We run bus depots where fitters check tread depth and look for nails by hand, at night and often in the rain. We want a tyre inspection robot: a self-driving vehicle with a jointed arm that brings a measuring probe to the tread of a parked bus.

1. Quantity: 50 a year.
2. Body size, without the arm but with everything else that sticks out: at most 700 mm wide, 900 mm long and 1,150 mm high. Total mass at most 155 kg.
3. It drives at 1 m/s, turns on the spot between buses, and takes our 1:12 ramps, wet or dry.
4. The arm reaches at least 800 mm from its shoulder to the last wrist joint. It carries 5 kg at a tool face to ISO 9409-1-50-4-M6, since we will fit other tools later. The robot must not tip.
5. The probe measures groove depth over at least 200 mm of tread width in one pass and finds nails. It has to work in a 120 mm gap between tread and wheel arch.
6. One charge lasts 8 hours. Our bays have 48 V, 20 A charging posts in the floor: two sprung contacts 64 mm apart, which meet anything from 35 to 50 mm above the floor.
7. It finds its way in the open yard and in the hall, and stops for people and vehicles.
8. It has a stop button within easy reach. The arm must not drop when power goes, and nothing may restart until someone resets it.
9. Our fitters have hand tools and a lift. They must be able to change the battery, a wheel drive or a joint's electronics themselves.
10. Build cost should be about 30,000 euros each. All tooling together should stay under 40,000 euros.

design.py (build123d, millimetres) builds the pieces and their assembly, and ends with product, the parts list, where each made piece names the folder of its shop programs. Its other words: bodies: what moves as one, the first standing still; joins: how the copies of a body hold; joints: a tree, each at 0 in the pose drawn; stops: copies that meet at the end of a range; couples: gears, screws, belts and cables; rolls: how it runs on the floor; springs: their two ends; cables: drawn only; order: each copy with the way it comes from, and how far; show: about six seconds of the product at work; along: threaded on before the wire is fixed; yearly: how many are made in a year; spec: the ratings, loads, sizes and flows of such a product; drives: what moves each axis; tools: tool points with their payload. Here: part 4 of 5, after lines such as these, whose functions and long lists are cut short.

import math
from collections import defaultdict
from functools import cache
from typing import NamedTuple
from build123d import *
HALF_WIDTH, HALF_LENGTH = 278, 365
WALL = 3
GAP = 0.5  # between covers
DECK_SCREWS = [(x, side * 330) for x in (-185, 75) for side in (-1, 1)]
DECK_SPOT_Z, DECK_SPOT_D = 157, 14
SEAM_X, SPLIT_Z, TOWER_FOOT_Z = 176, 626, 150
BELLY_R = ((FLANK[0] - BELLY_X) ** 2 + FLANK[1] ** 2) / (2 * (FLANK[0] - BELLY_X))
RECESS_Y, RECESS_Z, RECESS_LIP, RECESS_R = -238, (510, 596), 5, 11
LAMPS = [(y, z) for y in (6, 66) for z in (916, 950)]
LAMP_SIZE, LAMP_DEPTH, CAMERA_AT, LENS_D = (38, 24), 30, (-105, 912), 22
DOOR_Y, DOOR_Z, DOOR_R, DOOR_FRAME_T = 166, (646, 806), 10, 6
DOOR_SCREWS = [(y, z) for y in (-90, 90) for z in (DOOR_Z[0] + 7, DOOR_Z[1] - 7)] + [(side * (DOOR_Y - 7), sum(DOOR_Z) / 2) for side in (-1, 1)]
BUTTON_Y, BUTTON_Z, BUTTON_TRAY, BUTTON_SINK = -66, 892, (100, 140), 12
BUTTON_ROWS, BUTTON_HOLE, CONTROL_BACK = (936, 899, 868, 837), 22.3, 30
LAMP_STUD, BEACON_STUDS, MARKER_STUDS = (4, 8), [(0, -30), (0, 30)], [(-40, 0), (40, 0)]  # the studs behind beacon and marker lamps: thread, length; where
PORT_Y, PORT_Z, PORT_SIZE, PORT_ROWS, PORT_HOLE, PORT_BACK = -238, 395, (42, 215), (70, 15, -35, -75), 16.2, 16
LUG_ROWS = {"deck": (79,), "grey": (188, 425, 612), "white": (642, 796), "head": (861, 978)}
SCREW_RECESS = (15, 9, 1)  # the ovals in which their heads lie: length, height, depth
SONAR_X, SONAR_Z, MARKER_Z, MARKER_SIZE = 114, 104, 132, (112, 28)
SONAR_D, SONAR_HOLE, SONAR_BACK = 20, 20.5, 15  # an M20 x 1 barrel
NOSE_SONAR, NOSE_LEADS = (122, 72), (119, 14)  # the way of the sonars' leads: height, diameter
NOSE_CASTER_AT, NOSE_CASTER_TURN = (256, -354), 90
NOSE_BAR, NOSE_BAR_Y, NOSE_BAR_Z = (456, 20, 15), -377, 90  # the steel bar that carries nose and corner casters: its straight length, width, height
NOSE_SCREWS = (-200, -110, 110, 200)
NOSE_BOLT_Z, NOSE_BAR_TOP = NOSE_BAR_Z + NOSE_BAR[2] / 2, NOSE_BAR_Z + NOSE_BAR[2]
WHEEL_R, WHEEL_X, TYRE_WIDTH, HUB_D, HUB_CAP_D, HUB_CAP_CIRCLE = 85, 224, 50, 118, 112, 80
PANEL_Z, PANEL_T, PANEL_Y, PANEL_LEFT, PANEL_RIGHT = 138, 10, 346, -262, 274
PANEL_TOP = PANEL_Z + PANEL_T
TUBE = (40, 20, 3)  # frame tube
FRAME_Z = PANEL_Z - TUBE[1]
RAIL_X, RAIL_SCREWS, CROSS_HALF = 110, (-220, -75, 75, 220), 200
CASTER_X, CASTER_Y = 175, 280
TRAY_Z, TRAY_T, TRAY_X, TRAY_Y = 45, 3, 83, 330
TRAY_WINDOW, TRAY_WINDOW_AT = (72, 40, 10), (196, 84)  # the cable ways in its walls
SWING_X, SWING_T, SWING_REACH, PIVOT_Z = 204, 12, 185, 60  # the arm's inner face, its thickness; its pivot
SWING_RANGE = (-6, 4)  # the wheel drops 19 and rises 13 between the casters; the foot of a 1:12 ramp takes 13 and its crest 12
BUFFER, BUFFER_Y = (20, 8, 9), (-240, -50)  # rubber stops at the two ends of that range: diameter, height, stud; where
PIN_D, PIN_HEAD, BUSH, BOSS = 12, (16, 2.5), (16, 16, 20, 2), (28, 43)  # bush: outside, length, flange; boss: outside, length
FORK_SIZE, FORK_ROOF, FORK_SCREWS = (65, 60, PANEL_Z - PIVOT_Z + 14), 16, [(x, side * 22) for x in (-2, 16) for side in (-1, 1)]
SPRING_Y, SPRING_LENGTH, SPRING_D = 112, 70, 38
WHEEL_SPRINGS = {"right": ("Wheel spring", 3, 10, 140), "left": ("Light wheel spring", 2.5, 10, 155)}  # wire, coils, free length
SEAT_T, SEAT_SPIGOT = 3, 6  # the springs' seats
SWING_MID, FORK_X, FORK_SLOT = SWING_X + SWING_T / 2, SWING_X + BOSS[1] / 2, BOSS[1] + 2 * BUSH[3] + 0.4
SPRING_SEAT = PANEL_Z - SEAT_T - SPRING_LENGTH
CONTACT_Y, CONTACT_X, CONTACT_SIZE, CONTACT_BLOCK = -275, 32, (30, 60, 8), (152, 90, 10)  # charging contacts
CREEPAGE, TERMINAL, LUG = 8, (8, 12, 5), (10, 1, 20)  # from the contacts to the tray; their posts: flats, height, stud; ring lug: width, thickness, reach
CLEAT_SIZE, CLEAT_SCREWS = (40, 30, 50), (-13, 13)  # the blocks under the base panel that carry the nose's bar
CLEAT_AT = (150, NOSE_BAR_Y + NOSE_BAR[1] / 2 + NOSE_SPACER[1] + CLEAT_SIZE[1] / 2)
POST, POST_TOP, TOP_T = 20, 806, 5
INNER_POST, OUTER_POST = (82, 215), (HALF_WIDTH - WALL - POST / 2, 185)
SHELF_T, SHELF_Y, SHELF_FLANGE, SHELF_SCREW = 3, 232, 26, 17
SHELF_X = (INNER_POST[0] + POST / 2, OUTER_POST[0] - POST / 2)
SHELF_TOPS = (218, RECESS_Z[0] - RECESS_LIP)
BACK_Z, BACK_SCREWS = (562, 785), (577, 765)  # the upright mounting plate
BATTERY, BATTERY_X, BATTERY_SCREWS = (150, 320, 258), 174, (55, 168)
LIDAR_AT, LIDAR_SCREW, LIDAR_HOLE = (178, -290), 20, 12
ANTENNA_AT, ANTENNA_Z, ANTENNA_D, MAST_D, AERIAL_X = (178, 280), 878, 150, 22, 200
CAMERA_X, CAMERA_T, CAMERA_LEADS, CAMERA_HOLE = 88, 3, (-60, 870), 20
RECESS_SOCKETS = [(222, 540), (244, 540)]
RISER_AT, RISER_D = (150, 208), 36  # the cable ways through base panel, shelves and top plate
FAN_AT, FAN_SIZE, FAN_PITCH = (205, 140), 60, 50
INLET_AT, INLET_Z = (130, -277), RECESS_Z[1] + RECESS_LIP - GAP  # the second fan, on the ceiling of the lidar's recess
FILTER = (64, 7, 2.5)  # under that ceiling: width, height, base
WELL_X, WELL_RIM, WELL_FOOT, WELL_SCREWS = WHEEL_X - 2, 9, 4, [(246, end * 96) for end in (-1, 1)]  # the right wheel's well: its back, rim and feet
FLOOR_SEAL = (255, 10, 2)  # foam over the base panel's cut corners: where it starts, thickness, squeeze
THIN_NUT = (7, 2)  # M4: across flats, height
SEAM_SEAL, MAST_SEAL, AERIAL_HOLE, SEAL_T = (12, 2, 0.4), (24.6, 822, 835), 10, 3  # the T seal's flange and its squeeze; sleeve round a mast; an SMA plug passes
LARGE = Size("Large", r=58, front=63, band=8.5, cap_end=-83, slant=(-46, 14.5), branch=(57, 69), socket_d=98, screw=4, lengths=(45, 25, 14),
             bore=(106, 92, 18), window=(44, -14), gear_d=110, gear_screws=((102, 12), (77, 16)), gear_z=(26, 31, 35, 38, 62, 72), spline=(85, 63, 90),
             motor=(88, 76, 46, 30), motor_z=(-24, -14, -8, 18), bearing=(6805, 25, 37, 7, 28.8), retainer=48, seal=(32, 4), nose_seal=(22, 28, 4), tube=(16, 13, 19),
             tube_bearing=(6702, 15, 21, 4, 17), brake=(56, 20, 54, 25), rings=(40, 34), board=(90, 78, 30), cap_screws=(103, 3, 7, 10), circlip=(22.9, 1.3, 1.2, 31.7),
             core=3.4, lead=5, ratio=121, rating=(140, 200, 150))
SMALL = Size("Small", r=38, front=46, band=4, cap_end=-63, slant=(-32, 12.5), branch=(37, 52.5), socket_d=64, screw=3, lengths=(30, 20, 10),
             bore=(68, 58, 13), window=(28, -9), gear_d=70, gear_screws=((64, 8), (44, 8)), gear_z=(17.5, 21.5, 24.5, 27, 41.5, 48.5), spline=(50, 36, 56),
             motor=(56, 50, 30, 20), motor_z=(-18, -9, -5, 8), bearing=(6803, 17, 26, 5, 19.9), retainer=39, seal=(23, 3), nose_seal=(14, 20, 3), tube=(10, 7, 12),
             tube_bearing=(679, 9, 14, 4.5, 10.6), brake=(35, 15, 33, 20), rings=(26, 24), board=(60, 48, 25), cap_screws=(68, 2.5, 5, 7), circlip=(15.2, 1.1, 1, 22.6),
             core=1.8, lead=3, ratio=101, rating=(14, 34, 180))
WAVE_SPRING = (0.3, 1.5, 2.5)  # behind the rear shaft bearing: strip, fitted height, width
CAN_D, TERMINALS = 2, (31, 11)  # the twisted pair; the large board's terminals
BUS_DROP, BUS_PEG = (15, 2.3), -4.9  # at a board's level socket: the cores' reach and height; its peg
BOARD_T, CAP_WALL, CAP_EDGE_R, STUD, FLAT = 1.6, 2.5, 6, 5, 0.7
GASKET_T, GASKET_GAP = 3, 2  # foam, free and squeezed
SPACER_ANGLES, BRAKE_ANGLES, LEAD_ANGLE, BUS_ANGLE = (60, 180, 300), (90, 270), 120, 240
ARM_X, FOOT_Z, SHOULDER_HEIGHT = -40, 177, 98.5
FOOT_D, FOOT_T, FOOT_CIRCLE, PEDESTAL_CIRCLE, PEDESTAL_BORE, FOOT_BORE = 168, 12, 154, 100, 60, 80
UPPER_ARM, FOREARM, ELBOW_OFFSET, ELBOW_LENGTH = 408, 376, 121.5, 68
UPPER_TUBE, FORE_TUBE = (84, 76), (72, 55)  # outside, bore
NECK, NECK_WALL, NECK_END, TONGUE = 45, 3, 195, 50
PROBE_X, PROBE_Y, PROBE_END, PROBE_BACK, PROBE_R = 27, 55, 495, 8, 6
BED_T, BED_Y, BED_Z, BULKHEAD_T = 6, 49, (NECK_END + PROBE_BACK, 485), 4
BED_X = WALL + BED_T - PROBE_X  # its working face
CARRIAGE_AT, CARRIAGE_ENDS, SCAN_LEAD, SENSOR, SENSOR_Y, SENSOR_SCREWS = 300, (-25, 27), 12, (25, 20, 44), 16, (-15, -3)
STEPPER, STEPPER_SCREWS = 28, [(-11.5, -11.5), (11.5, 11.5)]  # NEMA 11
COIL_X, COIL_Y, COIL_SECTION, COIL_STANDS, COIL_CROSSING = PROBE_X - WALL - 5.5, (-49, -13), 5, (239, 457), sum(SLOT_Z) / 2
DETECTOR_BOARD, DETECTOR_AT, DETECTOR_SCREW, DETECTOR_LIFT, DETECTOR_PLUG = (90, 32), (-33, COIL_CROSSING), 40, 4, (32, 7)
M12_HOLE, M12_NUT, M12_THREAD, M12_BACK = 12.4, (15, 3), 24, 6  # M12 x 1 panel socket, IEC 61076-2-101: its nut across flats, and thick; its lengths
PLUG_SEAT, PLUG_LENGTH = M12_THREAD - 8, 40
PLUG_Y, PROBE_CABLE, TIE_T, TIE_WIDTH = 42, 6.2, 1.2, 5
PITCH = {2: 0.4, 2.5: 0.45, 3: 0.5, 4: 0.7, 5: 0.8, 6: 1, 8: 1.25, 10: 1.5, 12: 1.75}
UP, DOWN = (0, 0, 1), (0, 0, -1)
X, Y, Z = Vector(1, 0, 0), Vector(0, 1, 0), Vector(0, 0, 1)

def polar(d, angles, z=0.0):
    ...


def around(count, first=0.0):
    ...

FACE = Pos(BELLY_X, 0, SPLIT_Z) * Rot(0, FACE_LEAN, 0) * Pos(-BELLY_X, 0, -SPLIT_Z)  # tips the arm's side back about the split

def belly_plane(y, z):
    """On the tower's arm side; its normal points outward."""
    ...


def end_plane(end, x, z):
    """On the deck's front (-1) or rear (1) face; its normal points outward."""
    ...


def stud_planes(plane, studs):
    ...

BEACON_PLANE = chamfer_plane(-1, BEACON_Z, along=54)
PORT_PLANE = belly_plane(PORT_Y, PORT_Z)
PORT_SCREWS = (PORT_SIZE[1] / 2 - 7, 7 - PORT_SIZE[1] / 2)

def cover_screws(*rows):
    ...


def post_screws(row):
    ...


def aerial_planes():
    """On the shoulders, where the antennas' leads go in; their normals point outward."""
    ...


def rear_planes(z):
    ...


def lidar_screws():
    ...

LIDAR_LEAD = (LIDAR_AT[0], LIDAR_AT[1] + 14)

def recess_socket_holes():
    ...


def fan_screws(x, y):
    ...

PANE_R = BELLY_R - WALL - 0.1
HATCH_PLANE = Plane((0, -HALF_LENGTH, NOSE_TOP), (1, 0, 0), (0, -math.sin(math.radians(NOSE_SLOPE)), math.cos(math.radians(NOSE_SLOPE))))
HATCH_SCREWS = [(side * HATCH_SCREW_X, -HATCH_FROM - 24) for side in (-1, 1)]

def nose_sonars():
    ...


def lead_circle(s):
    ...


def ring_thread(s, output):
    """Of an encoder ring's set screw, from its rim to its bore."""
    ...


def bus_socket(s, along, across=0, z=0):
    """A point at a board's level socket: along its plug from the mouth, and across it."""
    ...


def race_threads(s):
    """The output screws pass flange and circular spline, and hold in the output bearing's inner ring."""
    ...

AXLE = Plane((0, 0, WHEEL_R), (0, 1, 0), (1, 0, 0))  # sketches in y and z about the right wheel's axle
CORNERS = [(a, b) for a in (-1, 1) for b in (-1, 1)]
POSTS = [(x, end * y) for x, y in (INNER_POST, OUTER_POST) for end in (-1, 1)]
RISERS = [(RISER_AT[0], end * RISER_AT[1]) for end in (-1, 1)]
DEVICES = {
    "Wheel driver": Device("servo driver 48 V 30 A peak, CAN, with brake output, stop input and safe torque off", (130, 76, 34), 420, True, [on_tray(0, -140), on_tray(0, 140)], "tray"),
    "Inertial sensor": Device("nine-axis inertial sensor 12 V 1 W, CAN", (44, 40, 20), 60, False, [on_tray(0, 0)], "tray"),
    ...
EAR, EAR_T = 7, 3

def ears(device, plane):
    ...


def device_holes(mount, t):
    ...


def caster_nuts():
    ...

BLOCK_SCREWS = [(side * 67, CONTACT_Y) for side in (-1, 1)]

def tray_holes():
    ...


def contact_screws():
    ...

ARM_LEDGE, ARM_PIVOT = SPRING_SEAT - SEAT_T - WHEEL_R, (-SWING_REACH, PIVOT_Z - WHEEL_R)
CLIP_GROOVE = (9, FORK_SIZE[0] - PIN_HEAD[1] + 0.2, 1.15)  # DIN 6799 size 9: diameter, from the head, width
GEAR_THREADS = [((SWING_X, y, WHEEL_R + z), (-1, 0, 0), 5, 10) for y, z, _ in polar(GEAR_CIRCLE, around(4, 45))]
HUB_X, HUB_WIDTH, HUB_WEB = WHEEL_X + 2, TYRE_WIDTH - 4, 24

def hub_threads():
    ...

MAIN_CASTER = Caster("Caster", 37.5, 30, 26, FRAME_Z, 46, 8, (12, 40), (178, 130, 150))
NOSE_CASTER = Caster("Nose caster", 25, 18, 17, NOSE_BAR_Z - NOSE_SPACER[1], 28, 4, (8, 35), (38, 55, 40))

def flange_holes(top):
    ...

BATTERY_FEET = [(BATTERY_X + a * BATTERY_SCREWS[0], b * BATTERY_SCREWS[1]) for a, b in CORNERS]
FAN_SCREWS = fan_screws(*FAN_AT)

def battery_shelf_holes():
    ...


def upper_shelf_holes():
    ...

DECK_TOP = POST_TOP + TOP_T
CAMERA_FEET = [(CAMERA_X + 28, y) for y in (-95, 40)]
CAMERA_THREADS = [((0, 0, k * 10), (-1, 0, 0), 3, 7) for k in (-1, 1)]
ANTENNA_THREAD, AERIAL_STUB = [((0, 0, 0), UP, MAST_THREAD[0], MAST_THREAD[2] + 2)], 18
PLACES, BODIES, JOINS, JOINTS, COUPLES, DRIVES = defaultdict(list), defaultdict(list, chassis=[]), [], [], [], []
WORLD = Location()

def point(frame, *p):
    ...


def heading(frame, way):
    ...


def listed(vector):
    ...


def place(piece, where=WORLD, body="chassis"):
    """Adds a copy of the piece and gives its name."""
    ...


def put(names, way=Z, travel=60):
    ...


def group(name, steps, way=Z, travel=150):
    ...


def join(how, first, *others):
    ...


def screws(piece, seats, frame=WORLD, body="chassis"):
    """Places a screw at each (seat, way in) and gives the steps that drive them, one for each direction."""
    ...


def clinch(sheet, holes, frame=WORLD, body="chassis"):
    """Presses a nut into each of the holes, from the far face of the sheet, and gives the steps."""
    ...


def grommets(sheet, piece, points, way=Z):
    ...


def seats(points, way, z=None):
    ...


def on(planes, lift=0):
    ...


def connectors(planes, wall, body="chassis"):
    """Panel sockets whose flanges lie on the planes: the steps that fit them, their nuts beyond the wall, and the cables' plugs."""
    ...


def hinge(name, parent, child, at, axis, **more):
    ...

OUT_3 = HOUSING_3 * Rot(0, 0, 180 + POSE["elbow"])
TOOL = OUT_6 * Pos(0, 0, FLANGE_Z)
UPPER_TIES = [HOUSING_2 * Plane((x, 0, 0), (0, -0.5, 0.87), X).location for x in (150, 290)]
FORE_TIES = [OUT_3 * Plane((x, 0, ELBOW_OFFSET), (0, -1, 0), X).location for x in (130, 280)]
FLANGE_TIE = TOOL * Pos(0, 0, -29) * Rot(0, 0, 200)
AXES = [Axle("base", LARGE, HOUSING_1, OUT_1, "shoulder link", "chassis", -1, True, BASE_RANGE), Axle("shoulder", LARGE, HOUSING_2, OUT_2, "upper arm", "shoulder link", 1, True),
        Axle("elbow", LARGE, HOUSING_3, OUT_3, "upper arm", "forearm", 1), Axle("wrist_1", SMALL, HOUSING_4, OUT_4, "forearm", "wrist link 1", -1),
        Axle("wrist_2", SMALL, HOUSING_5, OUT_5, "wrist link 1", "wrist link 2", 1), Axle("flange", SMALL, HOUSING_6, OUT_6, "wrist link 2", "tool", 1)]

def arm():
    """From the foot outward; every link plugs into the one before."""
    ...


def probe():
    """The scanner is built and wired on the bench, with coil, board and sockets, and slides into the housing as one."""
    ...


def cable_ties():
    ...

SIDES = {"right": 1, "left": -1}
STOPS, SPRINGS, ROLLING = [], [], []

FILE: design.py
def wheel_unit(side, sign):
    """A trailing swing arm with its drive, sprung against the base panel, and its wheel; the left is the mirror image of the right."""
    swing, wheel, out = side + " swing arm", side + " wheel", X * sign
    frame = Pos(0, 0, WHEEL_R) * Rot(0, 90 - 90 * sign, 0) * Pos(0, 0, -WHEEL_R)
    at = lambda x, way=1: Plane((sign * x, 0, WHEEL_R), Y, out * way).location
    pivot = lambda x, way=1: Pos(0, *ARM_PIVOT) * at(x, way)
    arm_plate, boss = place("Swing arm", AXLE.offset(sign * SWING_MID - SWING_T / 2), swing), place("Pivot boss", pivot(SWING_X), swing)
    bushes, drive = [place("Pivot bush", end, swing) for end in (pivot(SWING_X, -1), pivot(SWING_X + BOSS[1]))], place("Wheel drive", frame, swing)
    axle, key, hub, tyre = place("Wheel axle", frame, wheel), place("Key", frame, wheel), place("Wheel hub", at(HUB_X), wheel), place("Tyre", at(WHEEL_X), wheel)
    mount, head = Plane((sign * FORK_X, -SWING_REACH, PANEL_Z), out, Z).location, FORK_X - FORK_SIZE[0] / 2 + PIN_HEAD[1]
    fork, pin, clip = place("Fork", mount), place("Fork pin", pivot(head, -1)), place("Pin clip", pivot(head + CLIP_GROOVE[1] + 0.025))
    foot, top = (Vector(sign * SWING_MID, SPRING_Y, z) for z in (SPRING_SEAT, SPRING_SEAT + SPRING_LENGTH))
    spring, buffers = place(WHEEL_SPRINGS[side][0], Pos(foot)), [place("Buffer", Pos(sign * SWING_MID, y, PANEL_Z)) for y in BUFFER_Y]
    spring_seat = lambda p, way, body: (put(place("Spring seat", Plane(p - way * SEAT_T, z_dir=way), body), way, 15)
                                        + screws("Cap screw M6x16", [(p + way * SEAT_SPIGOT, -way)], WORLD, body))
    join("weld", arm_plate, boss)
    join("press", boss, *bushes)
    join("glue", hub, tyre)
    join("snap", pin, clip)
    hinge(swing, "chassis", swing, pivot(FORK_X).position, X, range=list(SWING_RANGE), holds_by="load")
    hinge(wheel, swing, wheel, at(WHEEL_X + TYRE_WIDTH / 2).position, X)
    STOPS.extend({"joint": swing, "at": end, "between": [arm_plate, buffer]} for end, buffer in zip(SWING_RANGE, buffers))
    SPRINGS.append({"copy": spring, "from": [swing, listed(foot)], "to": ["chassis", listed(top)]})
    DRIVES.append({"joint": wheel, "by": [drive, axle], "rated": 28, "peak": 40, "speed": 720, "brake": True})
    ROLLING.append([wheel, tyre])
    unit = [*group(side + " arm weldment", put(arm_plate) + put(boss, out, 20), Z, 20), *put(bushes[0], -out, 20), *put(bushes[1], out, 20),
            *put(fork, Z, 90), *put(pin, -out, 70), *put(clip, heading(pivot(0), Y), 20), *put([drive, axle], -out, 70),
            *screws("Cap screw M5x20", [((SWING_X + SWING_T, *p[1:]), -X) for p, *_ in GEAR_THREADS], frame, swing), *spring_seat(foot, Z, swing), *put(spring, Z, 30)]
    return [*put(buffers, -Z, 15), *spring_seat(top, -Z, "chassis"), *group(side + " drive", unit, -Z, 100),
            *screws("Cap screw M6x25", seats(FORK_SCREWS, UP, -FORK_ROOF), mount),
            *put(key, Y, 10), *group(side + " wheel unit", put(hub) + put(tyre, out), out, 60), *put(place("Axle washer", at(HUB_X + HUB_WEB), wheel), out, 30),
            *screws("Cap screw M5x12", [((HUB_X + HUB_WEB + 2, 0, WHEEL_R), -X)], frame, wheel), *put(place("Hub cap", at(HUB_X + HUB_WIDTH), wheel), out, 10),
            *screws("Button screw M4x8", [(Vector(b.at) + Z * 2, DOWN) for b in hub_threads()], at(HUB_X), wheel)]


def caster(c, frame):
    number = len(PLACES[c.name + " stem"]) + 1
    swivel, roll = (f"{c.name.lower()} {number} {word}" for word in ("swivel", "wheel"))
    parts = [place(c.name + " stem", frame), place(c.name + " fork", frame, swivel), place(c.name + " wheel", frame * Pos(0, c.trail, c.r) * Rot(0, 90, 0), roll)]
    hinge(swivel, "chassis", swivel, point(frame, 0, 0, 2 * c.r + 8), Z)
    hinge(roll, swivel, roll, point(frame, 0, c.trail, c.r), heading(frame, X))
    ROLLING.append([roll, parts[2]])
    return put(parts, -Z, 45)


def devices(mount):
    units = [(name, device, plane) for name, device in DEVICES.items() if device.mount == mount for plane in device.places]
    way = units[0][2].z_dir
    return put([place(name, plane) for name, _, plane in units], way, 80) + screws("Cap screw M4x8", [(p + way * EAR_T, -way) for _, device, plane in units for p in ears(device, plane)])


def chassis():
    """Casters, wheel units and belly tray are screwed on from below, so that they come off with all covers in place."""
    middle = FRAME_Z + TUBE[1] / 2
    rails = [place("Frame rail", Pos(side * RAIL_X, 0, middle) * Rot(0, 0, 90)) for side in (-1, 1)]
    crosses = [place("Cross member", Pos(0, end * CASTER_Y, middle)) for end in (-1, 1)]
    for rail in rails:
        join("weld", rail, *crosses)  # MIG, ground flush on top
    floor, poles = TRAY_Z + TRAY_T, [(side * CONTACT_X, CONTACT_Y) for side in (-1, 1)]
    contacts = [Pos(*p, floor - CONTACT_SIZE[2]) for p in poles]
    charger = [*put([place("Charging contact", at) for at in contacts]), *put([place("Terminal post", Pos(*p, floor)) for p in poles], Z, 10),
               *put(place("Contact block", Pos(0, CONTACT_Y, floor)), Z, 20), *[step for at in contacts for step in screws("Sunk screw M4x16", contact_screws(), at)],
               *put([place("Ring lug", Pos(*p, floor + TERMINAL[1])) for p in poles], Z, 10), *screws("Cap screw M5x8", seats(poles, DOWN, floor + TERMINAL[1] + LUG[1]))]
    panel, belly = place("Base panel"), place("Belly tray")
    guards = [place("Edge guard", Plane((a * (TRAY_X + TRAY_T / 2), b * TRAY_WINDOW_AT[0], TRAY_WINDOW_AT[1]), Y, X * a)) for a, b in CORNERS]
    shields = [place(piece) for piece in ("Front tray guard", "Rear tray guard")]
    join("glue", belly, *guards, *shields)
    bolts = [(side * RAIL_X, y) for side in (-1, 1) for y in RAIL_SCREWS]
    sleeves = [place("Crush sleeve M6", Pos(*p, FRAME_Z)) for p in bolts] + [place("Crush sleeve M12", Pos(a * CASTER_X, b * CASTER_Y, FRAME_Z)) for a, b in CORNERS]
    tray = [*put(belly), *clinch(belly, tray_holes()), *put(guards[:2], -X, 10), *put(guards[2:], X, 10), *devices("tray"),
            *group("charging contacts", charger, Z, 90), *screws("Button screw M4x12", seats(BLOCK_SCREWS, UP, TRAY_Z)), *put(shields[0], -Z, 20), *put(shields[1], -Z, 20)]
    cleats = [(side * CLEAT_AT[0], CLEAT_AT[1]) for side in (-1, 1)]
    return [*put(panel), *clinch(panel, caster_nuts()), *grommets(panel, "Panel grommet", [(*p, PANEL_TOP) for p in RISERS]), *put(place("Pedestal", Pos(ARM_X, 0, PANEL_TOP))),
            *screws("Cap screw M8x25", seats(polar(PEDESTAL_CIRCLE, around(4, 45)), UP), Pos(ARM_X, 0, PANEL_Z)),
            *put([place("Outer post" if x > SEAM_X else "Inner post", Pos(x, y, 0)) for x, y in POSTS]), *screws("Cap screw M8x25", seats(POSTS, UP, PANEL_Z)),
            *put([place("Nose cleat", Pos(*p, 0)) for p in cleats], -Z, 60),
            *screws("Cap screw M6x60", seats([(x + k, y) for x, y in cleats for k in CLEAT_SCREWS], UP, PANEL_Z - CLEAT_SIZE[2])),
            *group("frame", put(rails) + put(crosses[0], -Y, 30) + put(crosses[1], Y, 30), -Z, 60), *put(sleeves, -Z, 25), *group("belly", tray, -Z, 90),
            *screws("Cap screw M6x35", seats(bolts, UP, FRAME_Z - TRAY_T)),
            *[step for side, sign in SIDES.items() for step in wheel_unit(side, sign)],
            *[step for a, b in CORNERS for step in caster(MAIN_CASTER, Pos(a * CASTER_X, b * CASTER_Y, 0))]]


def tower():
    def shelf_screws(top):
        return screws("Sunk screw M5x25", [(Vector(b.at) - Vector(b.along) * POST, b.along) for b in flange_holes(top)])

    def bare_shelf(piece, top, holes):
        plate = place(piece)
        return put(plate) + clinch(plate, holes) + grommets(plate, "Shelf grommet", [(*p, top) for p in RISERS])

    lidar, ring = (place(piece, Pos(*LIDAR_AT, RECESS_Z[0])) for piece in ("Lidar", "Lidar ring"))
    back, bracket, roof = place("Back plate", Plane.YZ.offset(SHELF_X[0])), place("Camera bracket"), place("Top plate")
    upper = [*bare_shelf("Upper shelf", SHELF_TOPS[1], upper_shelf_holes()), *devices("shelf"),
             *grommets("Upper shelf-1", "Lidar grommet", [(*LIDAR_LEAD, SHELF_TOPS[1] - SHELF_T)], -Z),
             *put(place("Fan", Pos(*FAN_AT, SHELF_TOPS[1]))), *screws("Cap screw M4x20", seats(FAN_SCREWS, DOWN, SHELF_TOPS[1] + 15))]
    sockets, nuts, plugs = connectors([Plane(Vector(b.at) + Y * (RECESS_LIP - GAP), z_dir=-Y) for b in recess_socket_holes()], RECESS_LIP - GAP)
    recess = [*put(place("Lidar recess")), *sockets, *nuts, *put([lidar, ring], -Y, 120)]
    eye = [(CAMERA_AT[0], CAMERA_AT[1] + at[2]) for at, *_ in CAMERA_THREADS]
    camera = [*put(bracket), *grommets(bracket, "Camera grommet", [(CAMERA_X + CAMERA_T, *CAMERA_LEADS)], X),
              *put([place("Lamp", Pos(CAMERA_X, y, z)) for y, z in LAMPS] + [place("Camera", Pos(CAMERA_X, *CAMERA_AT))], -X, 20),
              *screws("Cap screw M3x8", [((CAMERA_X + CAMERA_T, y, z), -X) for y, z in LAMPS + eye])]
    masts = [(ANTENNA_AT[0], end * ANTENNA_AT[1]) for end in (-1, 1)]
    poles, sleeves = [place("Antenna mast", Pos(*p, DECK_TOP)) for p in masts], [place("Mast seal", Pos(*p, 0)) for p in masts]
    for pole, sleeve_name in zip(poles, sleeves):
        join("press", pole, sleeve_name)
    top = [*put(roof), *grommets(roof, "Panel grommet", [(ANTENNA_AT[0], 0, DECK_TOP)]), *put(poles), *screws("Cap screw M8x20", seats(masts, UP, POST_TOP)), *put(sleeves, Z, 80),
           *group("camera unit", camera, Z, 30), *screws("Cap screw M4x8", seats(CAMERA_FEET, DOWN, DECK_TOP + CAMERA_T)), *devices("top")]
    well, well_seal = place("Wheel well"), place("Well seal", Plane.YZ.offset(HALF_WIDTH - WALL - GASKET_GAP))
    floors = [place("Floor seal", Pos(0, 0, PANEL_TOP + FLOOR_SEAL[1] / 2) * Rot(turned, 0, 0) * Pos(0, 0, -FLOOR_SEAL[1] / 2)) for turned in (0, 180)]
    join("glue", well, well_seal)
    join("glue", "Base panel-1", *floors)
    return [*put(floors, Z, 20), *group("wheel well unit", put(well) + put(well_seal, X, 10), Z, 50), *screws("Cap screw M4x12", seats(WELL_SCREWS, DOWN, PANEL_TOP + WELL_FOOT)),
            *group("battery shelf unit", bare_shelf("Battery shelf", SHELF_TOPS[0], battery_shelf_holes()), Z, 650), *shelf_screws(SHELF_TOPS[0]),
            *put(place("Battery", Pos(BATTERY_X, 0, SHELF_TOPS[0])), X, 200), *screws("Cap screw M5x8", seats(BATTERY_FEET, DOWN, SHELF_TOPS[0] + 3)),
            *group("upper shelf unit", upper, Z, 340), *shelf_screws(SHELF_TOPS[1]),
            *group("back plate unit", put(back) + clinch(back, device_holes("back", SHELF_T)) + devices("back"), Z, 260),
            *screws("Cap screw M5x12", [((SHELF_X[0] + SHELF_T, end * INNER_POST[1], z), -X) for end in (-1, 1) for z in BACK_SCREWS]),
            *inner_grey(), *group("lidar unit", recess, -Y, 140), *screws("Cap screw M3x14", seats(lidar_screws(), UP, SHELF_TOPS[1] - SHELF_T)),
            *plugs, *put(place("Fan", Pos(*INLET_AT, INLET_Z))), *put(place("Air filter", Pos(*INLET_AT, RECESS_Z[1])), -Y, 100),
            *put([place("Thin nut M4", Pos(*p, RECESS_Z[1] - FILTER[2] - THIN_NUT[1])) for p in fan_screws(*INLET_AT)], -Z, 10),
            *screws("Cap screw M4x25", seats(fan_screws(*INLET_AT), DOWN, INLET_Z + 15)),
            *group("top plate unit", top, Z, 30), *screws("Cap screw M8x20", seats(POSTS, DOWN, DECK_TOP))]


def lugs(cover, row):
    """Bonds a row's lugs to the cover; those at the front are turned over."""
    kind = {"deck": "Deck lug", "head": "Head lug"}.get(row, "Cover lug")
    names = [place(kind, Pos(0, 0, z) * Rot(turned, 0, 0)) for z in LUG_ROWS[row] for turned in (0, 180)]
    join("glue", cover, *names)
    return put(names[::2], -Y, 20) + put(names[1::2], Y, 20)


def in_panel(pieces, nut, planes, t, travel=40):
    way = planes[0].z_dir
    return put([place(piece, plane) for piece, plane in zip(pieces, planes)], way, 50) + put([place(nut, plane.offset(-t)) for plane in planes], -way, travel)


def sonars(planes):
    return [step for plane in planes for step in in_panel(["Sonar"], f"Ring nut M{SONAR_D}", [plane], WALL, SONAR_BACK)]


def studded(piece, plane, studs):
    """A lamp goes on from outside, and its nuts from inside the cover."""
    nuts = [place("Thin nut M4", p.offset(-WALL - THIN_NUT[1])) for p in stud_planes(plane, studs)]
    return put(place(piece, plane), plane.z_dir, 30) + put(nuts, -plane.z_dir, 10)


def rims(cover, *pieces):
    """Bonds a cover's own rims (piece, turn) to it on the bench; it goes on and comes off with them."""
    names = [place(piece, Rot(0, 0, turned)) for piece, turned in pieces]
    join("glue", cover, *names)
    return put(names, -Z, 30)


def deck():
    cover = place("Deck cover")
    markers = [step for plane in rear_planes(MARKER_Z) for step in studded("Marker lamp", plane, MARKER_STUDS)]
    steps = put(cover) + rims(cover, ("Skirt rim", 0), ("Skirt rim", 180), ("Left corner rim", 0), ("Right corner rim", 180)) + lugs(cover, "deck")
    return [*put([place("Deck spacer", Pos(*p, PANEL_TOP)) for p in DECK_SCREWS], Z, 20),
            *group("deck", steps + sonars(rear_planes(SONAR_Z)) + markers, Z, 780),
            *screws("Button screw M4x16", seats(DECK_SCREWS, DOWN, DECK_SPOT_Z))]


def inner_grey():
    grey = place("Inner grey cover")
    face = Plane(PORT_PLANE.origin, Z.cross(PORT_PLANE.z_dir), PORT_PLANE.z_dir)
    row = lambda heights: [Plane(face.from_local_coords((0, v, 2)), face.x_dir, face.z_dir) for v in heights]
    ports = put(place("Port panel", face)) + in_panel(["Port socket"] * len(PORT_ROWS), "Ring nut M16", row(PORT_ROWS), 2)
    fixing = screws("Button screw M3x10", on(row(PORT_SCREWS))) + put([place("Nut M3", p.offset(-2 - WALL - 2.4)) for p in row(PORT_SCREWS)], -face.z_dir, 10)
    lap, seals = place("Inner split seal"), [place(piece, Pos(SEAM_X, 0, 0)) for piece in ("Front grey seal", "Rear grey seal")]
    join("glue", grey, lap, *seals)
    return group("inner grey", put(grey) + put(lap, Z, 20) + put(seals, X, 20) + lugs(grey, "grey") + group("ports", ports, face.z_dir, 30) + fixing, Z, 680)


def inner_white():
    white, pane = place("Inner white cover"), place("Camera window", FACE)
    behind = BELLY_R - PANE_R + WALL
    y, z = (sum(values) / len(LAMPS) for values in zip(*LAMPS))
    lamps, lens = (Plane(FACE * belly_plane(*at).offset(-behind).location) for at in ((y, z), CAMERA_AT))
    collars = [place("Lamp seal", Plane((lamps.origin.X, y, z), lamps.x_dir, -lamps.z_dir).location * Pos(-y, -z)), place("Lens seal", lens.offset(-SEAL_T))]
    seals = [place("Roof seal", Pos(SEAM_X, 0, 0))] + [place("End seal", Pos(SEAM_X, 0, 0) * Rot(0, 0, turned)) for turned in (0, 180)]
    join("glue", white, pane, *seals)
    join("glue", pane, *collars)
    return group("inner white", put(white) + put(pane, X, 140) + put(collars, X, 140) + put(seals, X, 20) + lugs(white, "white") + lugs(white, "head"), -X, 200)


def outer_covers():
    inside = Plane.YZ.offset(HALF_WIDTH - WALL)
    white, frame, tray = place("Outer white cover"), place("Door frame", inside.offset(-DOOR_FRAME_T)), place("Button tray", inside)
    join("glue", white, frame, tray)
    controls = [Plane((HALF_WIDTH - BUTTON_SINK, BUTTON_Y, z), Y, X) for z in BUTTON_ROWS]
    buttons = put(tray) + in_panel(["Stop button", "Power button", "Reset button", "Mode switch"], "Ring nut M22", controls, WALL)
    grey, lap, gasket = place("Outer grey cover"), place("Outer split seal"), place("Door gasket", inside.offset(-GASKET_GAP))
    join("glue", grey, lap)
    join("glue", frame, gasket)
    return [*group("outer grey", put(grey) + put(lap, Z, 20) + rims(grey, ("Right corner rim", 0), ("Left corner rim", 180)), X, 150),
            *group("outer white", put(white) + put(frame, -X, 120) + group("controls", buttons, -X, 140) + studded("Beacon", BEACON_PLANE, BEACON_STUDS), X, 150),
            *screws("Tapping screw 4.2x13", on([p.offset(-SCREW_RECESS[2]) for p in cover_screws(*LUG_ROWS)])),
            *screws("Button screw M5x12", on(post_screws("grey") + post_screws("white"))),
            *[step for p in aerial_planes() for step in grommets(white, "Aerial grommet", [p.origin], p.z_dir)],
            *put(gasket, X, 20), *put(place("Service door", inside), X, 20), *screws("Tapping screw 2.9x9.5", [((HALF_WIDTH, y, z), -X) for y, z in DOOR_SCREWS]),
            *put([place("Antenna", Pos(ANTENNA_AT[0], end * ANTENNA_AT[1], ANTENNA_Z)) for end in (-1, 1)], Z, 30)]


def nose():
    shell, y = place("Nose"), NOSE_BAR_Y
    bolts = [Vector(side * CLEAT_AT[0], y - NOSE_BAR[1] / 2, NOSE_BOLT_Z) for side in (-1, 1)]
    swivels = [Pos(side * NOSE_CASTER_AT[0], NOSE_CASTER_AT[1], 0) * Rot(0, 0, NOSE_CASTER_TURN) for side in (-1, 1)]
    return [*put([place("Nose spacer", Plane(p + Y * NOSE_BAR[1], z_dir=Y)) for p in bolts], -Y, 25), *put(place("Nose bar", Pos(0, y, NOSE_BOLT_Z)), -Y, 60),
            *screws("Cap screw M8x55", [(p, Y) for p in bolts]), *group("bumper", put(shell) + sonars(nose_sonars()), -Y, 160),
            *screws("Tapping screw 4.2x25", seats([(k, y) for k in NOSE_SCREWS], UP, NOSE_BAR_Z)),
            *put([place("Nose spacer", frame * Pos(0, 0, NOSE_CASTER.top)) for frame in swivels], -Z, 45), *[step for frame in swivels for step in caster(NOSE_CASTER, frame)],
            *put(place("Hatch", HATCH_PLANE.offset(-WALL)), HATCH_PLANE.z_dir, 20), *screws("Tapping screw 2.9x9.5", seats(HATCH_SCREWS, DOWN, 0), HATCH_PLANE.location)]


ORDER = chassis() + deck() + tower() + inner_white() + outer_covers() + nose() + arm() + probe() + cable_ties()


# ================================================================ cables
# Supply rails
#   48 V battery: 60 Ah pack, 16 mm2 leads to the main fuse and the minus bar; the power button closes the switch of its management board.
#                 It takes 20 A from the two belly contacts through a fused charge port, which is dead until it senses the charger.
#   48 V drives:  80 A fuse, two contactors in series, branch fuses, all in 16 mm2; 53 A with every motor at its rating.
#                 The first contactor closes without load, and the precharge unit fills the drives' capacitors across the second with 4.8 A at most.
#                 The second's coil hangs on that unit's contact, so it closes on no more than 4.8 V.
#     wheels:     20 A fuse and 2.5 mm2 each; 8.5 A rated, 17 A peak. The chopper has the third 20 A fuse.
#     arm:        40 A fuse, 4 mm2 PTFE cores (50 A) as far as the elbow; 3 x 500 + 3 x 70 + 36 W is 36 A, and one joint at its peak takes 17 A.
#     wrists:     10 A fuse on the elbow's board, 1 mm2 PTFE cores (19 A); 4.6 A rated.
#   24 V, 10 A:   converter behind the 15 A fuse, then its own fuse block: computer 3 A, arm controller 2 A, safety relay with the contactors' coils 2 A,
#                 both fans 1 A, and 1 A for each of the probe's two cables, whose 0.25 mm2 cores and M12 pins bear 2 A.
#   12 V, 8 A:    converter behind the 15 A fuse, then its own fuse block: lidar, camera and the belly's sensors through the computer 3 A,
#                 router and receiver 2 A, lamps 2 A and beacon 1 A, both always lit.
# Drivers and inputs
#   Wheel motors, their brakes and encoders: one wheel driver each, one hybrid cable each.
#   Joint motors and brakes: the joint's drive board, a motor lead and a brake lead; both encoder heads are soldered to that board.
#   Drive boards: two single cores and the arm controller's CAN pair, which lie loose in the centre tubes and so take the joints' twist.
#                 They are threaded with bare contacts, which then latch into keyed plugs; the 4 mm2 cores end in ring lugs, M3 for plus and M4 for minus.
#                 The CAN pair ends in 120 ohm on the flange's board, whose solder link is bridged.
#   Stop button (two channels): safety relay. At once it gives arm controller and wheel drivers their stop input, on which the motors brake, and cuts the scan
#                 motor's 24 V. After 1 s, at rest, it drops both contactors and the wheel drivers' safe torque off, and all eight brakes close (stop category 1).
#   Lidar's stop zone and sonar hub's stop contact: safety relay. They work the stop inputs only, and the drives hold under power (stop category 2).
#   Reset button: safety relay. After any stop, and at switching on, nothing starts until it has been pressed and let go, with every stop input clear;
#                 contactors that have dropped close only if both mirror contacts show them open. The computer reads the relay's state and can't reset it.
#   Probe: two cables with M12 plugs at both ends, one to the detector board, which drives coil and scan motor, and one to the laser sensor.
#   The scan motor counts its steps from the carriage's stop on the motor bracket.
#   Computer: lidar, camera, arm controller, router, mode switch, the four service ports and the chassis CAN. The receiver hangs on the router.
#   Sonars and marker lamps: sonar hub. Antennas: coaxial leads to the receiver, with SMA plugs that pass the roof's holes, and slit grommets.
# One fan draws air through the filter under the ceiling of the lidar's recess and keeps the tower under pressure; the other sends it down through the upper shelf.
# It leaves under the deck, below the inner grey cover, and by the two cable ways.
# Inside the covers every lead ends in a keyed plug, and the looms are tied to posts and tray; neither plugs nor ties are drawn
CABLES = []
RED, CORES = "#b3201c rubber", {-1: "black rubber", 0: "#2f5fa8 rubber", 1: "#b3201c rubber"}  # minus, CAN, plus
BATTERY_PLUG = (BATTERY[1] / 2 + 12, SHELF_TOPS[0] + BATTERY[2] - 47)  # y and z


def cable(d, *route, finish="black rubber", bend=3.5):
    """Lays a cable through corners, each rounded to so many diameters; a name in the route is the body that carries what follows."""
    body, corners, bodies = "chassis", [], []
    for item in route:
        if isinstance(item, str):
            body = item
        else:
            corners.append(Vector(item))
            bodies.append(body)
    legs = [b - a for a, b in zip(corners, corners[1:])]
    cuts = [0, *(bend * d * math.tan(math.radians(a.get_angle(b)) / 2) for a, b in zip(legs, legs[1:])), 0]
    room = [1, *(min(1, 0.99 * leg.length / (a + b + 1e-9)) for leg, a, b in zip(legs, cuts, cuts[1:])), 1]
    through = []
    for k, (body, corner) in enumerate(zip(bodies, corners)):
        cut, before, after = cuts[k] * min(room[k:k + 2]), legs[max(k - 1, 0)].normalized(), legs[min(k, len(legs) - 1)].normalized()
        for at, way in [(corner - before * cut, before), (corner + after * cut, after)] if cut > 0.5 else [(corner, after)]:
            if not through or (at - Vector(through[-1][1])).length > 1.5:
                through.append([body, listed(at), listed(way)])
    CABLES.append({"d": d, "finish": finish, "through": through})


def plug(name, along=0, clear=30, copy=0):
    """A unit's socket, and a corner that stands clear of it."""
    (length, _, height), plane = DEVICES[name].size, DEVICES[name].places[copy]
    return [plane.from_local_coords((length / 2 - 13, along, z)) for z in (height - 3, height - 3 + clear)]


def jumper(d, first, second, x, **more):
    """Between two sockets (unit, place in its row) on the back plate, standing out to x."""
    a, b = plug(*first)[0], plug(*second)[0]
    cable(d, a, (x, a.Y, a.Z), (x, b.Y, b.Z), b, **more)


def riser(end, angle, *heights, d=20):
    """Corners in the front (-1) or rear (1) cable way."""
    x, y, _ = polar(d, [angle])[0]
    return [(RISER_AT[0] + x, end * RISER_AT[1] + y, z) for z in heights]


def to_riser(socket, end, angle, z, d=20):
    """From a socket on the back plate to a cable way, and down it."""
    return [*socket, *riser(end, angle, socket[1].Z, z, d=d)]


def straight_down(socket, angle, z):
    """From a socket beside the rear cable way, into it and down."""
    mouth, foot = riser(1, angle, SHELF_TOPS[1] + 17, z)
    return [socket[0], (mouth[0], socket[0].Y, socket[0].Z), mouth, foot]


def roof_hole(angle, *heights):
    x, y, _ = polar(24, [angle])[0]
    return [(ANTENNA_AT[0] + x, y, z) for z in heights]


def from_roof(socket, angle, z):
    """From a socket on the back plate up through the top plate."""
    x, y, _ = roof_hole(angle, 0)[0]
    return [socket[0], (x, *tuple(socket[0])[1:]), (x, y, POST_TOP - 22), (x, y, z)]


def power_cables():
    y, z = BATTERY_PLUG
    for unit, along, angle, finish in (("Main fuse", 9, 240, RED), ("Branch fuses", 29, 300, "black rubber")):
        way = straight_down(plug(unit, along), angle, z)
        cable(8, *way, (way[-1][0], y, z), finish=finish)
    jumper(8, ("Main fuse", -8), ("Contactor", -16), 222, finish=RED)
    jumper(8, ("Contactor", 16), ("Contactor", 16, 0, 1), 180, finish=RED)
    jumper(8, ("Contactor", -16, 0, 1), ("Branch fuses", -30), 192, finish=RED)
    jumper(5, ("Branch fuses", -21), ("Brake chopper", 12), 206)
    jumper(4, ("Main fuse", 0), ("Converter 24 V", -26), 166, finish=RED)
    jumper(4, ("Branch fuses", -14), ("Converter 24 V", -18), 172)
    jumper(5, ("Converter 24 V", -8), ("Converter 12 V", 18), 148)
    jumper(5, ("Converter 24 V", 20), ("Fuses 24 V", -12), 160)
    jumper(5, ("Converter 12 V", 8), ("Fuses 12 V", 11), 208)
    jumper(4, ("Fuses 24 V", -7), ("Computer", 38), 170)
    jumper(3, ("Fuses 24 V", -3), ("Safety relay", 6), 196)
    jumper(2, ("Fuses 24 V", 0), ("Safety relay", 11), 186)  # the scan motor's 24 V, through a contact of the relay
    jumper(2, ("Safety relay", -20), ("Computer", 26), 182)  # its state
    for copy, x in enumerate((178, 200)):  # both mirror contacts, and the first one's coil
        jumper(3, ("Safety relay", -17 + 4 * copy), ("Contactor", 0, 0, copy), x)
    cable(3, *plug("Precharge unit", 0, 32), (186, 96, 578), *plug("Contactor", -7, 36, 1)[::-1])  # the second one's coil
    cable(4, *plug("Precharge unit", -8, 20), (178, 100, 566), *plug("Contactor", 7, 28, 1)[::-1])  # across its main contact
    cable(3, *plug("Precharge unit", 8, 26), (212, 100, 572), *plug("Safety relay", -9, 50)[::-1])
    for socket, along, d in ((plug("Safety relay", -5, 62), -50, 3), (plug("Fuses 24 V", 3, 96), -36, 3), (plug("Computer", -30, 52), -22, 5)):
        cable(d, *socket, *plug("Arm controller", along, 44)[::-1])
    x, z_fan = INLET_AT[0], INLET_Z + 8
    cable(3, *plug("Fuses 24 V", 10, 113), (200, -180, 660), (x, -215, z_fan), (x, INLET_AT[1] + FAN_SIZE / 2, z_fan))
    for side, angle in ((-1, 120), (1, 180)):  # charging leads
        x, lane = side * CONTACT_X, side * 58
        way = riser(1, angle, 84 + 6 * side, z + 7 * side)
        barrel = [(x, CONTACT_Y + LUG[2] + k, TRAY_Z + TRAY_T + TERMINAL[1] + 2.8) for k in (0, 12)]
        cable(5, *barrel, (lane, CONTACT_Y + 62, 70), (lane, way[0][1] - 60, 70), (lane, *way[0][1:]), *way, (way[1][0], y, way[1][2]),
              finish=RED if side > 0 else "black rubber")
    cable(3, *plug("Fuses 24 V", 13, 85), (FAN_AT[0], 92, 600), (FAN_AT[0], 92, SHELF_TOPS[1] + 8), (FAN_AT[0], FAN_AT[1] - FAN_SIZE / 2, SHELF_TOPS[1] + 8))

def chassis_cables():
    for copy, (end, angle, side) in enumerate(((-1, 270, "right"), (1, 0, "left"))):
        sign, back = SIDES[side], -223
        way = to_riser(plug("Branch fuses", 4 * end - 2, 95), end, angle, 96)
        cable(7, *way, (70, way[-1][1], 96), *plug("Wheel driver", -8, 42, copy)[::-1])
        way = to_riser(plug("Safety relay", 14 + 2 * end, 38), end, 200, 86, 4)
        cable(3, *way, (60, way[-1][1], 86), (52, end * 150, 104), *plug("Wheel driver", -18, 26, copy)[::-1])  # safe torque off
        cable(7, *plug("Wheel driver", 24 * end, 40, copy), (sign * 66, back, 92), (sign * 100, back, 92),
              side + " swing arm", (sign * (SWING_X - 42), back, 92), (sign * (SWING_X - 42), -195, 92))
    way = to_riser(plug("Safety relay", 19, 44), 1, 20, 76, 6)
    cable(3, *way, (66, way[-1][1], 76), (40, 250, 98), *plug("Sonar hub", -12, 28)[::-1])  # the sonars' stop contact
    way = to_riser(plug("Computer", -45, 60), -1, 210, 78)
    cable(5, *way, (50, way[-1][1], 78), (48, -140, 104), *plug("Wheel driver", 8, 26)[::-1])  # CAN, with 12 V for the sensors
    cable(4, *plug("Wheel driver", 16, 22), *plug("Inertial sensor", 8, 36)[::-1])
    cable(4, *plug("Inertial sensor", -8, 36), *plug("Wheel driver", 4, 22, 1)[::-1])
    cable(4, *plug("Wheel driver", 13, 22, 1), *plug("Sonar hub", 0, 30)[::-1])
    jumper(4, ("Fuses 12 V", 5), ("Computer", -38), 166)
    for side in (-1, 1):
        for z, depth, along in ((SONAR_Z, SONAR_BACK, 22), (MARKER_Z, 8, 15)):
            seat = end_plane(1, side * SONAR_X, z)
            cable(2.5, *plug("Sonar hub", -side * along, 26), (side * 60, TRAY_Y + 6, 97), (side * (SONAR_X - 22), TRAY_Y + 6, z), seat.offset(-depth - 12).origin,
                  seat.offset(-depth).origin)
    for seat, (x, z) in zip(nose_sonars(), [(-2, -2), (2, -2), (-2, 2), (2, 2)]):
        lane, way_in = math.copysign(70 + z, x), NOSE_LEADS[0] + z
        cable(2.5, *plug("Sonar hub", -3 * x - z * x / 2, 32), (lane, 150, 108), (lane, -250, 108), (x, -312, 108 + z), (x, -342, way_in), (x, -HALF_LENGTH - 31, way_in),
              (seat.origin.X * 0.6, -408, SONAR_Z - 16), seat.offset(-SONAR_BACK - 14).origin, seat.offset(-SONAR_BACK).origin)


def tower_cables():
    stop, power, reset, mode = BUTTON_ROWS
    back, lead = HALF_WIDTH - BUTTON_SINK - CONTROL_BACK, riser(1, 150, BATTERY_PLUG[1] + 30, POST_TOP - 22)
    enable = [(134, BATTERY_PLUG[0], BATTERY_PLUG[1] + 6), (134, 196, BATTERY_PLUG[1] + 6), *lead, *roof_hole(340, POST_TOP - 22, power)]
    for z, way in ((stop, from_roof(plug("Safety relay"), 300, stop)), (power, enable), (reset, from_roof(plug("Safety relay", -3), 20, reset))):
        cable(3.5, *way, (205, BUTTON_Y, z), (back, BUTTON_Y, z))
    cable(3.5, *from_roof(plug("Computer", 12), 60, mode + 18), (205, BUTTON_Y, mode + 18), (222, BUTTON_Y, mode), (back, BUTTON_Y, mode))
    cable(4, *from_roof(plug("Computer", 46), 100, 868), *plug("Router", -40, 31)[::-1])
    cable(4, *from_roof(plug("Fuses 12 V", 0), 140, 876), *plug("Router", -25, 39)[::-1])
    cable(4, *plug("Router", 0, 46), *plug("Satellite receiver", 0, 46)[::-1])
    for end, roof in zip((-1, 1), aerial_planes()):
        x, low = AERIAL_X, roof.offset(-16).origin
        cable(3, (x, end * ANTENNA_AT[1], ANTENNA_Z - AERIAL_STUB), roof.offset(12).origin, low, (x, end * 160, low.Z), (x, end * 152, 892),
              *plug("Satellite receiver", 28 * end - 12, 55)[::-1])
    hole, x = CAMERA_LEADS, CAMERA_X - 11
    for socket, angle, k, (y, z) in ((plug("Computer", 4), 220, -4, (CAMERA_AT[0], CAMERA_AT[1] - 15)),
                                     (plug("Fuses 12 V", -5), 180, 4, (LAMPS[0][0], LAMPS[0][1] - LAMP_SIZE[1] / 2))):
        cable(3, *from_roof(socket, angle, hole[1]), (CAMERA_X + 30, hole[0] + k, hole[1]), (x, hole[0] + k, hole[1]), (x, y, hole[1]), (x, y, z))
    for a, b in ((0, 1), (0, 2), (2, 3)):  # from lamp to lamp
        way = (Vector(0, *LAMPS[b]) - Vector(0, *LAMPS[a])).normalized()
        reach = way * (LAMP_SIZE[0] * way.Y + LAMP_SIZE[1] * way.Z) / 2
        cable(3, Vector(x, *LAMPS[a]) + reach, Vector(x, *LAMPS[b]) - reach)
    cable(3, *plug("Fuses 12 V", -10, 90), BEACON_PLANE.offset(-45).origin, BEACON_PLANE.offset(-9).origin)
    for d, socket, angle, x in ((4, plug("Computer", -22, 40), 330, LIDAR_LEAD[0] + 2), (3, plug("Safety relay", 9, 66), 150, LIDAR_LEAD[0] - 2.5)):
        cable(d, *to_riser(socket, -1, angle, 478), (x, LIDAR_LEAD[1], 478), (x, LIDAR_LEAD[1], RECESS_Z[0]))
    inside = RECESS_Y + RECESS_LIP - GAP + M12_BACK
    for k, (x, z) in enumerate(RECESS_SOCKETS):
        cable(5, *plug("Computer", 33 + 9 * k, 60 + 25 * k), (x, -150, z + 50), (x, -190, z), (x, inside, z))
    x, z = RECESS_SOCKETS[0]
    cable(2, *plug("Safety relay", 3, 56), (x, -150, z + 58), (x, -194, z + 3.5), (x, inside, z + 3.5))  # the scan motor's 24 V
    x, z = RECESS_SOCKETS[1]
    cable(2, *plug("Fuses 24 V", 6, x - SHELF_X[0] - 28), (x, -150, z + 58), (x, -194, z + 3.5), (x, inside, z + 3.5))  # the laser sensor's
    for k, v in enumerate(PORT_ROWS):
        back = PORT_PLANE.offset(2 - PORT_BACK).origin + Z * v
        way = to_riser(plug("Computer", -16 + 4 * k, 30), -1, 45 + 90 * k, back.Z, 8)
        cable(2.5, *way, (120, back.Y + 2, back.Z), back - PORT_PLANE.z_dir * 14, back)


def core_size(feed, k):
    """Of the minus (-1), CAN (0) or plus (1) core that feeds a size of module: its diameter, and its place beside the middle one."""
    return (feed.core if k else CAN_D), k * (feed.core + CAN_D + 0.1) / 2


def through_tube(axis, feed, k):
    """From the board's back, round under the cap and out through the centre tube."""
    s, (d, aside) = axis.size, core_size(feed, k)
    rear, face = s.cap_end + CAP_WALL + d / 2 + 0.3, s.board_z - BOARD_T
    if feed is LARGE:
        lane, start = Y * aside, [(TERMINALS[0], k * TERMINALS[1], z) for z in (face, rear)]
    else:
        reach, height = BUS_DROP
        lane, start = X * -aside, [bus_socket(s, along, aside, z) for along, z in ((0, face - height), (reach, face - height), (reach, rear))]
    return [axis.link, *[point(axis.housing, *p) for p in (*start, lane + Z * rear, lane + Z * (s.tube_z[0] + 8))], axis.driven, point(axis.housing, *lane + Z * (s.tube_z[3] - 2))]


def through_window(axis, k):
    """From the board along the motor casing and out into the branch; the 4 mm2 cores share their terminals with those in the tube, and pass the board's rim."""
    s, (d, aside) = axis.size, core_size(axis.size, k)
    r, lane = s.board[0] / 2 - 5, (s.motor[0] + s.core) / 2 + 0.8
    start = [(r, aside, s.board_z), (r, aside, s.board_z + 7)]
    if s is LARGE and k:
        (x, y), top, rim = TERMINALS, s.board_z - BOARD_T - 6, s.board[0] / 2 + d
        start = [(x, k * y, top), (rim, k * y, top), (rim, k * y, s.board_z + 8)]
    return [axis.link, *[point(axis.housing, *p) for p in (*start, (lane, aside, s.motor_z[0] - 5), (lane, aside, 0))]]


def backward(route):
    """The same corners the other way round, each still on its body."""
    body, steps = None, []
    for item in route:
        if isinstance(item, str):
            body = item
        else:
            steps = [body, item] + steps
    return steps


def arm_cables():
    j1, j2, j3, j4, j5, j6 = AXES
    for k, finish in CORES.items():
        lay_core = lambda feed, *route: cable(core_size(feed, k)[0], *route, finish=finish, bend=3.05)
        aside = core_size(LARGE, k)[1]
        z = 104 + aside
        way = straight_down(plug("Branch fuses", 16 + 3 * k), 62 - 20 * k, z) if k else to_riser(plug("Arm controller", 30, 36), 1, 62, z)
        lay_core(LARGE, *way[:-1], (*way[-1][:2], z - 8), (40, way[-1][1], z - 8), (ARM_X, 110, z), (ARM_X, aside, z), *backward(through_tube(j1, LARGE, k)))
        lay_core(LARGE, *through_window(j1, k), *backward(through_tube(j2, LARGE, k)))
        lay_core(LARGE, *through_window(j2, k), *backward(through_window(j3, k)))
        aside = core_size(SMALL, k)[1]
        lay_core(SMALL, *through_tube(j3, SMALL, k), point(OUT_3, 0, aside, LARGE.seam + 20), point(OUT_3, 36, aside, ELBOW_OFFSET), *backward(through_window(j4, k)))
        for before, after in ((j4, j5), (j5, j6)):
            lay_core(SMALL, *through_tube(before, SMALL, k), *backward(through_window(after, k)))
    for axis in AXES:
        s, at = axis.size, lambda d, angle, z: point(axis.housing, *polar(d, [angle], z)[0])
        cable(s.lead, axis.link, at(lead_circle(s), LEAD_ANGLE, s.board_z), at(lead_circle(s), LEAD_ANGLE, s.motor_z[2] - s.head))
        cable(2, axis.link, at(s.brake[2], BUS_ANGLE, s.board_z), at(s.brake[2], BUS_ANGLE, s.motor_z[0] - s.brake[1]))


def probe_cables():
    """Two cables side by side: out of the lidar's recess, the spare length coiled, along the tower's foot and up the arm with a loop at each joint.

    The loop behind the wrist is 730 long from tie to tie; with all three wrist joints at their ends the way round the housings is 590.
    """
    tool, plugged, wall_z = lambda *p: point(TOOL, *p), PLUG_SEAT + PLUG_LENGTH, BED_Z[0] + BULKHEAD_T
    for k, side in enumerate((-1, 1)):
        (x, z), step = RECESS_SOCKETS[k], side * PROBE_CABLE * 0.55
        beside = lambda way, *corners: [Vector(c) + Vector(way) * step for c in corners]
        tie = lambda frame, r, *heights: [point(frame, r + TIE_T + PROBE_CABLE / 2, step, h) for h in heights]
        coil = [(HALF_WIDTH + 8 + 7.5 * (k + 2 * (n > 4)), y, h) for n, (y, h) in enumerate([(-325, 440), (-330, 310), (-230, 300), (-225, 470), (-305, 475), (-320, 330)])]
        cable(PROBE_CABLE, (x, RECESS_Y + RECESS_LIP - GAP - plugged, z), (x, -326 + 12 * k, z), (HALF_WIDTH + 14, -326 + 12 * k, z - 4), *coil,
              *beside((0.7, -0.7, 0), (286, -325, 210), (235, -392, 160), (110, -415, 138), (45, -330, 168), (30, -200, 186), (28, -80, 200)),
              *beside(Z, (32, -20, 208), (32, 50, 212), (-20, 100, 222)),
              "shoulder link", *beside(X, (-100, 110, 260), (-120, 45, 375)),
              "upper arm", *tie(UPPER_TIES[0], UPPER_TUBE[0] / 2, -30, 20), *tie(UPPER_TIES[1], UPPER_TUBE[0] / 2, -20, 4),
              *beside(Z, (-115, -115, 558), (-85, -160, 565), (-30, -245, 550), (25, -240, 625)),
              "forearm", *beside(Z, (20, -150, 668), (10, -70, 655)), *tie(FORE_TIES[0], FORE_TUBE[0] / 2, -25, 20), *tie(FORE_TIES[1], FORE_TUBE[0] / 2, -20, 20),
              *beside(X, (-52, 215, 895)),
              "wrist link 1", *beside(X, (-30, 395, 890), (-85, 410, 1030)),
              "wrist link 2", *beside(Z, (-130, 255, 1052)),
              "tool", tool(-48 + step, -40, -72), *tie(FLANGE_TIE, SMALL.branch[0], -26, 26),
              *[tool(*p) for p in ((-36, 44, 50 + step), (45, 44 + step, 45), (175, side * 20, 15 + 2 * step), (170, side * 25, 95 + step),
                                   (0, side * PLUG_Y, wall_z - plugged - 36), (0, side * PLUG_Y, wall_z - plugged))], bend=12)
    inside, board = wall_z + M12_BACK, BED_X + DETECTOR_LIFT + BOARD_T
    to_board = lambda side, end, clear: [tool(x, DETECTOR_AT[0] + side * DETECTOR_PLUG[1], DETECTOR_AT[1] + end * DETECTOR_PLUG[0]) for x in (clear, board)]
    cable(4, "tool", tool(0, -PLUG_Y, inside), tool(0, -PLUG_Y, inside + 16), *to_board(-1, -1, 4))
    for y in (-1.1, 1.1):  # a twisted pair for each winding
        way = ((STEPPER / 2, y, NECK_END + 4), (21.5, y, NECK_END + 4), (21.5, y, inside), (9, y - 19, inside + 5), (6, y - 20, COIL_STANDS[0] + 8))
        cable(2, "tool", *[tool(*p) for p in way], *[p + heading(TOOL, Y) * y for p in to_board(1, -1, 6)])
    cable(3, "tool", *[tool(x, COIL_Y[0] + COIL_SECTION / 2, DETECTOR_AT[1] + 50) for x in (COIL_X, 6)], *to_board(-1, 1, 2))
    lane, turn_z = PROBE_Y - WALL - 5, CARRIAGE_AT + 98
    cable(2.5, "tool", *[tool(*p) for p in ((0, PLUG_Y, inside), (0, PLUG_Y, inside + 6), (-16, lane, inside + 26), (-16, lane, turn_z), (10, lane, turn_z))],
          "carriage", tool(10, lane, CARRIAGE_AT), tool(10, SENSOR_Y + SENSOR[1], CARRIAGE_AT))


for lay in (power_cables, chassis_cables, tower_cables, arm_cables, probe_cables):
    lay()


# ================================================================ parts list
GREY, WHITE, BLACK, ORANGE, ALUMINIUM = "#535758 paint", "#eeeeea paint", "#1b1b1d paint", "#f28a1a paint", "aluminium"
WROUGHT, SHEET, STEEL = "aluminium 6061-T6", "aluminium 5052-H32", "mild steel S235"


def made(material, finish, *names, **more):
    return {name: {"folder": name.lower().replace(" ", "_"), "material": material, "finish": finish, **more} for name in names}


def bought(what, grams, finish="steel", material="steel", threads=(), male=(), **more):
    spans = [(False, *t) for t in threads] + [(True, *t) for t in male]
    return {"bought": what, "grams": grams, "finish": finish, "material": material, **more,
            "threads": [{"male": kind, "d": d, "pitch": pitch[0] if pitch else PITCH[d], "from": list(at), "to": listed(Vector(at) + Vector(way) * depth)} for kind, at, way,
                        d, depth, *pitch in spans]}


def module_pieces(s):
    large = s is LARGE
    gear = f"strain wave reducer SHG-{25 if large else 14}-{s.ratio - 1}-2SO with rigid wave generator bored {s.bearing[1] - 1} H6 and crossed roller bearing"
    motor = "frameless torque motor 76 mm with a 26 mm stack, 48 V 500 W, 1.6 N m" if large else "frameless torque motor 50 mm, 48 V 70 W, 0.22 N m"
    brake = f"spring-applied hollow brake 48 V {'8 W, 1.5 N m' if large else '4 W, 0.3 N m'}"  # 182 and 30 N m at the joint, under the gear's peak
    steady = "sealed ball bearing {}-2RS, {} x {} x {}".format(*s.tube_bearing)
    weigh = lambda *grams: grams[not large]
    pieces = {**made("aluminium A356", ORANGE, "housing"), **made(WROUGHT, ALUMINIUM, "motor casing", "adapter plate", "output flange", "centre tube"),
              **made("steel C45", "steel", "motor shaft"), **made(STEEL, "zinc steel", "bearing retainer"),
              **made("PA12", BLACK, "cap"), **made("rubber NBR", "black rubber", "seam band"), **made("foam", "black rubber", "cap gasket"), **made("FR4", "green", "drive board"),
              "stator": bought(motor, weigh(520, 125), "copper"), "rotor": bought(motor, weigh(160, 35), "blackened steel"),
              "flexspline": bought(gear, weigh(140, 42)), "circular spline": bought(gear, weigh(190, 48)), "wave generator": bought(gear, weigh(160, 35)),
              "output bearing outer ring": bought(gear, weigh(420, 145)), "output bearing inner ring": bought(gear, weigh(400, 140), threads=race_threads(s)),
              "bearing outer ring": {"bought": f"BEARING {s.bearing[0]}"}, "bearing inner ring": {"bought": f"BEARING {s.bearing[0]}"},
              "shaft seal": bought(f"rotary shaft seal {s.bearing[1]}x{s.seal[0]}x{s.seal[1]}", weigh(3, 2), "black rubber", "rubber NBR"),
              "nose seal": bought("rotary shaft seal {}x{}x{}".format(*s.nose_seal), weigh(2, 1), "black rubber", "rubber NBR"),
              "tube bearing outer ring": bought(steady, weigh(2, 1.3)), "tube bearing inner ring": bought(steady, weigh(1.3, 0.7)),
              "wave spring": bought(f"wave spring for a {s.bearing[2]} mm bearing, 3 mm free, {weigh(90, 45)} N at {WAVE_SPRING[1]}", weigh(0.7, 0.4), "blackened steel",
                                    "spring steel", flexible=True),
              "circlip": bought(f"circlip DIN 471 {s.bearing[1] - 1} x {s.circlip[2]}", weigh(1.8, 0.7), "blackened steel", "spring steel", flexible=True),
              "cable bush": bought(f"flanged PTFE bush {s.tube[1] - 1} x {s.tube[1]} x 6", weigh(0.3, 0.2), "white plastic", "PTFE"),
              "brake": bought(brake, weigh(290, 85), "blackened steel"), "brake disc": bought(brake, weigh(30, 12)),
              "motor encoder ring": bought(f"incremental magnetic encoder ring {s.rings[0]} mm", weigh(22, 8), "blackened steel", threads=[ring_thread(s, False)]),
              "output encoder ring": bought(f"absolute magnetic encoder ring {s.rings[1]} mm, 19 bit", weigh(18, 9), "blackened steel", threads=[ring_thread(s, True)])}
    return {f"{s.name} {name}": {**piece, "folder": f"{s.name.lower()}_{piece['folder']}"} if "folder" in piece else piece for name, piece in pieces.items()}


def caster_pieces(c):
    what = f"stem swivel caster {2 * c.r:g} mm, M{c.stem[0]}"
    metal, tread = ("blackened steel", "#8a9448 plastic") if c is NOSE_CASTER else ("zinc steel", "#55575c plastic")
    return {c.name + " stem": bought(what, c.grams[0], metal, male=[((0, 0, c.top), UP, *c.stem)]), c.name + " fork": bought(what, c.grams[1], metal),
            c.name + " wheel": bought(what, c.grams[2], tread, "PA6")}


def control(what, finish, thread=22):
    return bought(what, 2 * thread, finish, "PA6", male=[((0, 0, 0), DOWN, thread, 12, 1)])


WHEEL_SERVO = "servo motor 48 V 400 W with brake, latching hand release, encoder and right-angle planetary gearbox 25:1"
SCAN_UNIT, SCAN_GUIDE, LIDAR = "NEMA 11 stepper motor 24 V 5 W with non-magnetic stainless lead screw T6x12", "linear guide MGN9C", "2D lidar 270 degrees 30 m with a stop zone output, 12 V 8 W"
PIECES = {
    **made("ASA", GREY, "Deck cover", "Inner grey cover", "Outer grey cover"), **made("ASA", WHITE, "Inner white cover", "Outer white cover", "Service door"),
    **made("ASA", "white plastic", "Door frame"),
    **made("PA12", GREY, "Skirt rim", "Left corner rim", "Right corner rim", "Lidar recess"), **made("PA12", "#606366 paint", "Nose", "Hatch"), **made("PA12", "#c9cbd0 paint", "Button tray"),
    **made("PA12", "white plastic", "Cover lug", "Head lug", "Deck lug", "Carriage", "Motor bracket", "Coil stand"), **made("PA12", BLACK, "Probe housing", "Probe end cap", "Wheel well"),
    **made("acrylic", "#111113 plastic", "Camera window"), **made("acrylic", "clear", "Probe window"), **made("acetal (POM)", "black plastic", "Contact block"),
    **made("PA12", "black plastic", "Front tray guard", "Rear tray guard"),
    **made("copper", "copper", "Charging contact"), **made("phenolic laminate", "#6b3a1e plastic", "Probe bed"),
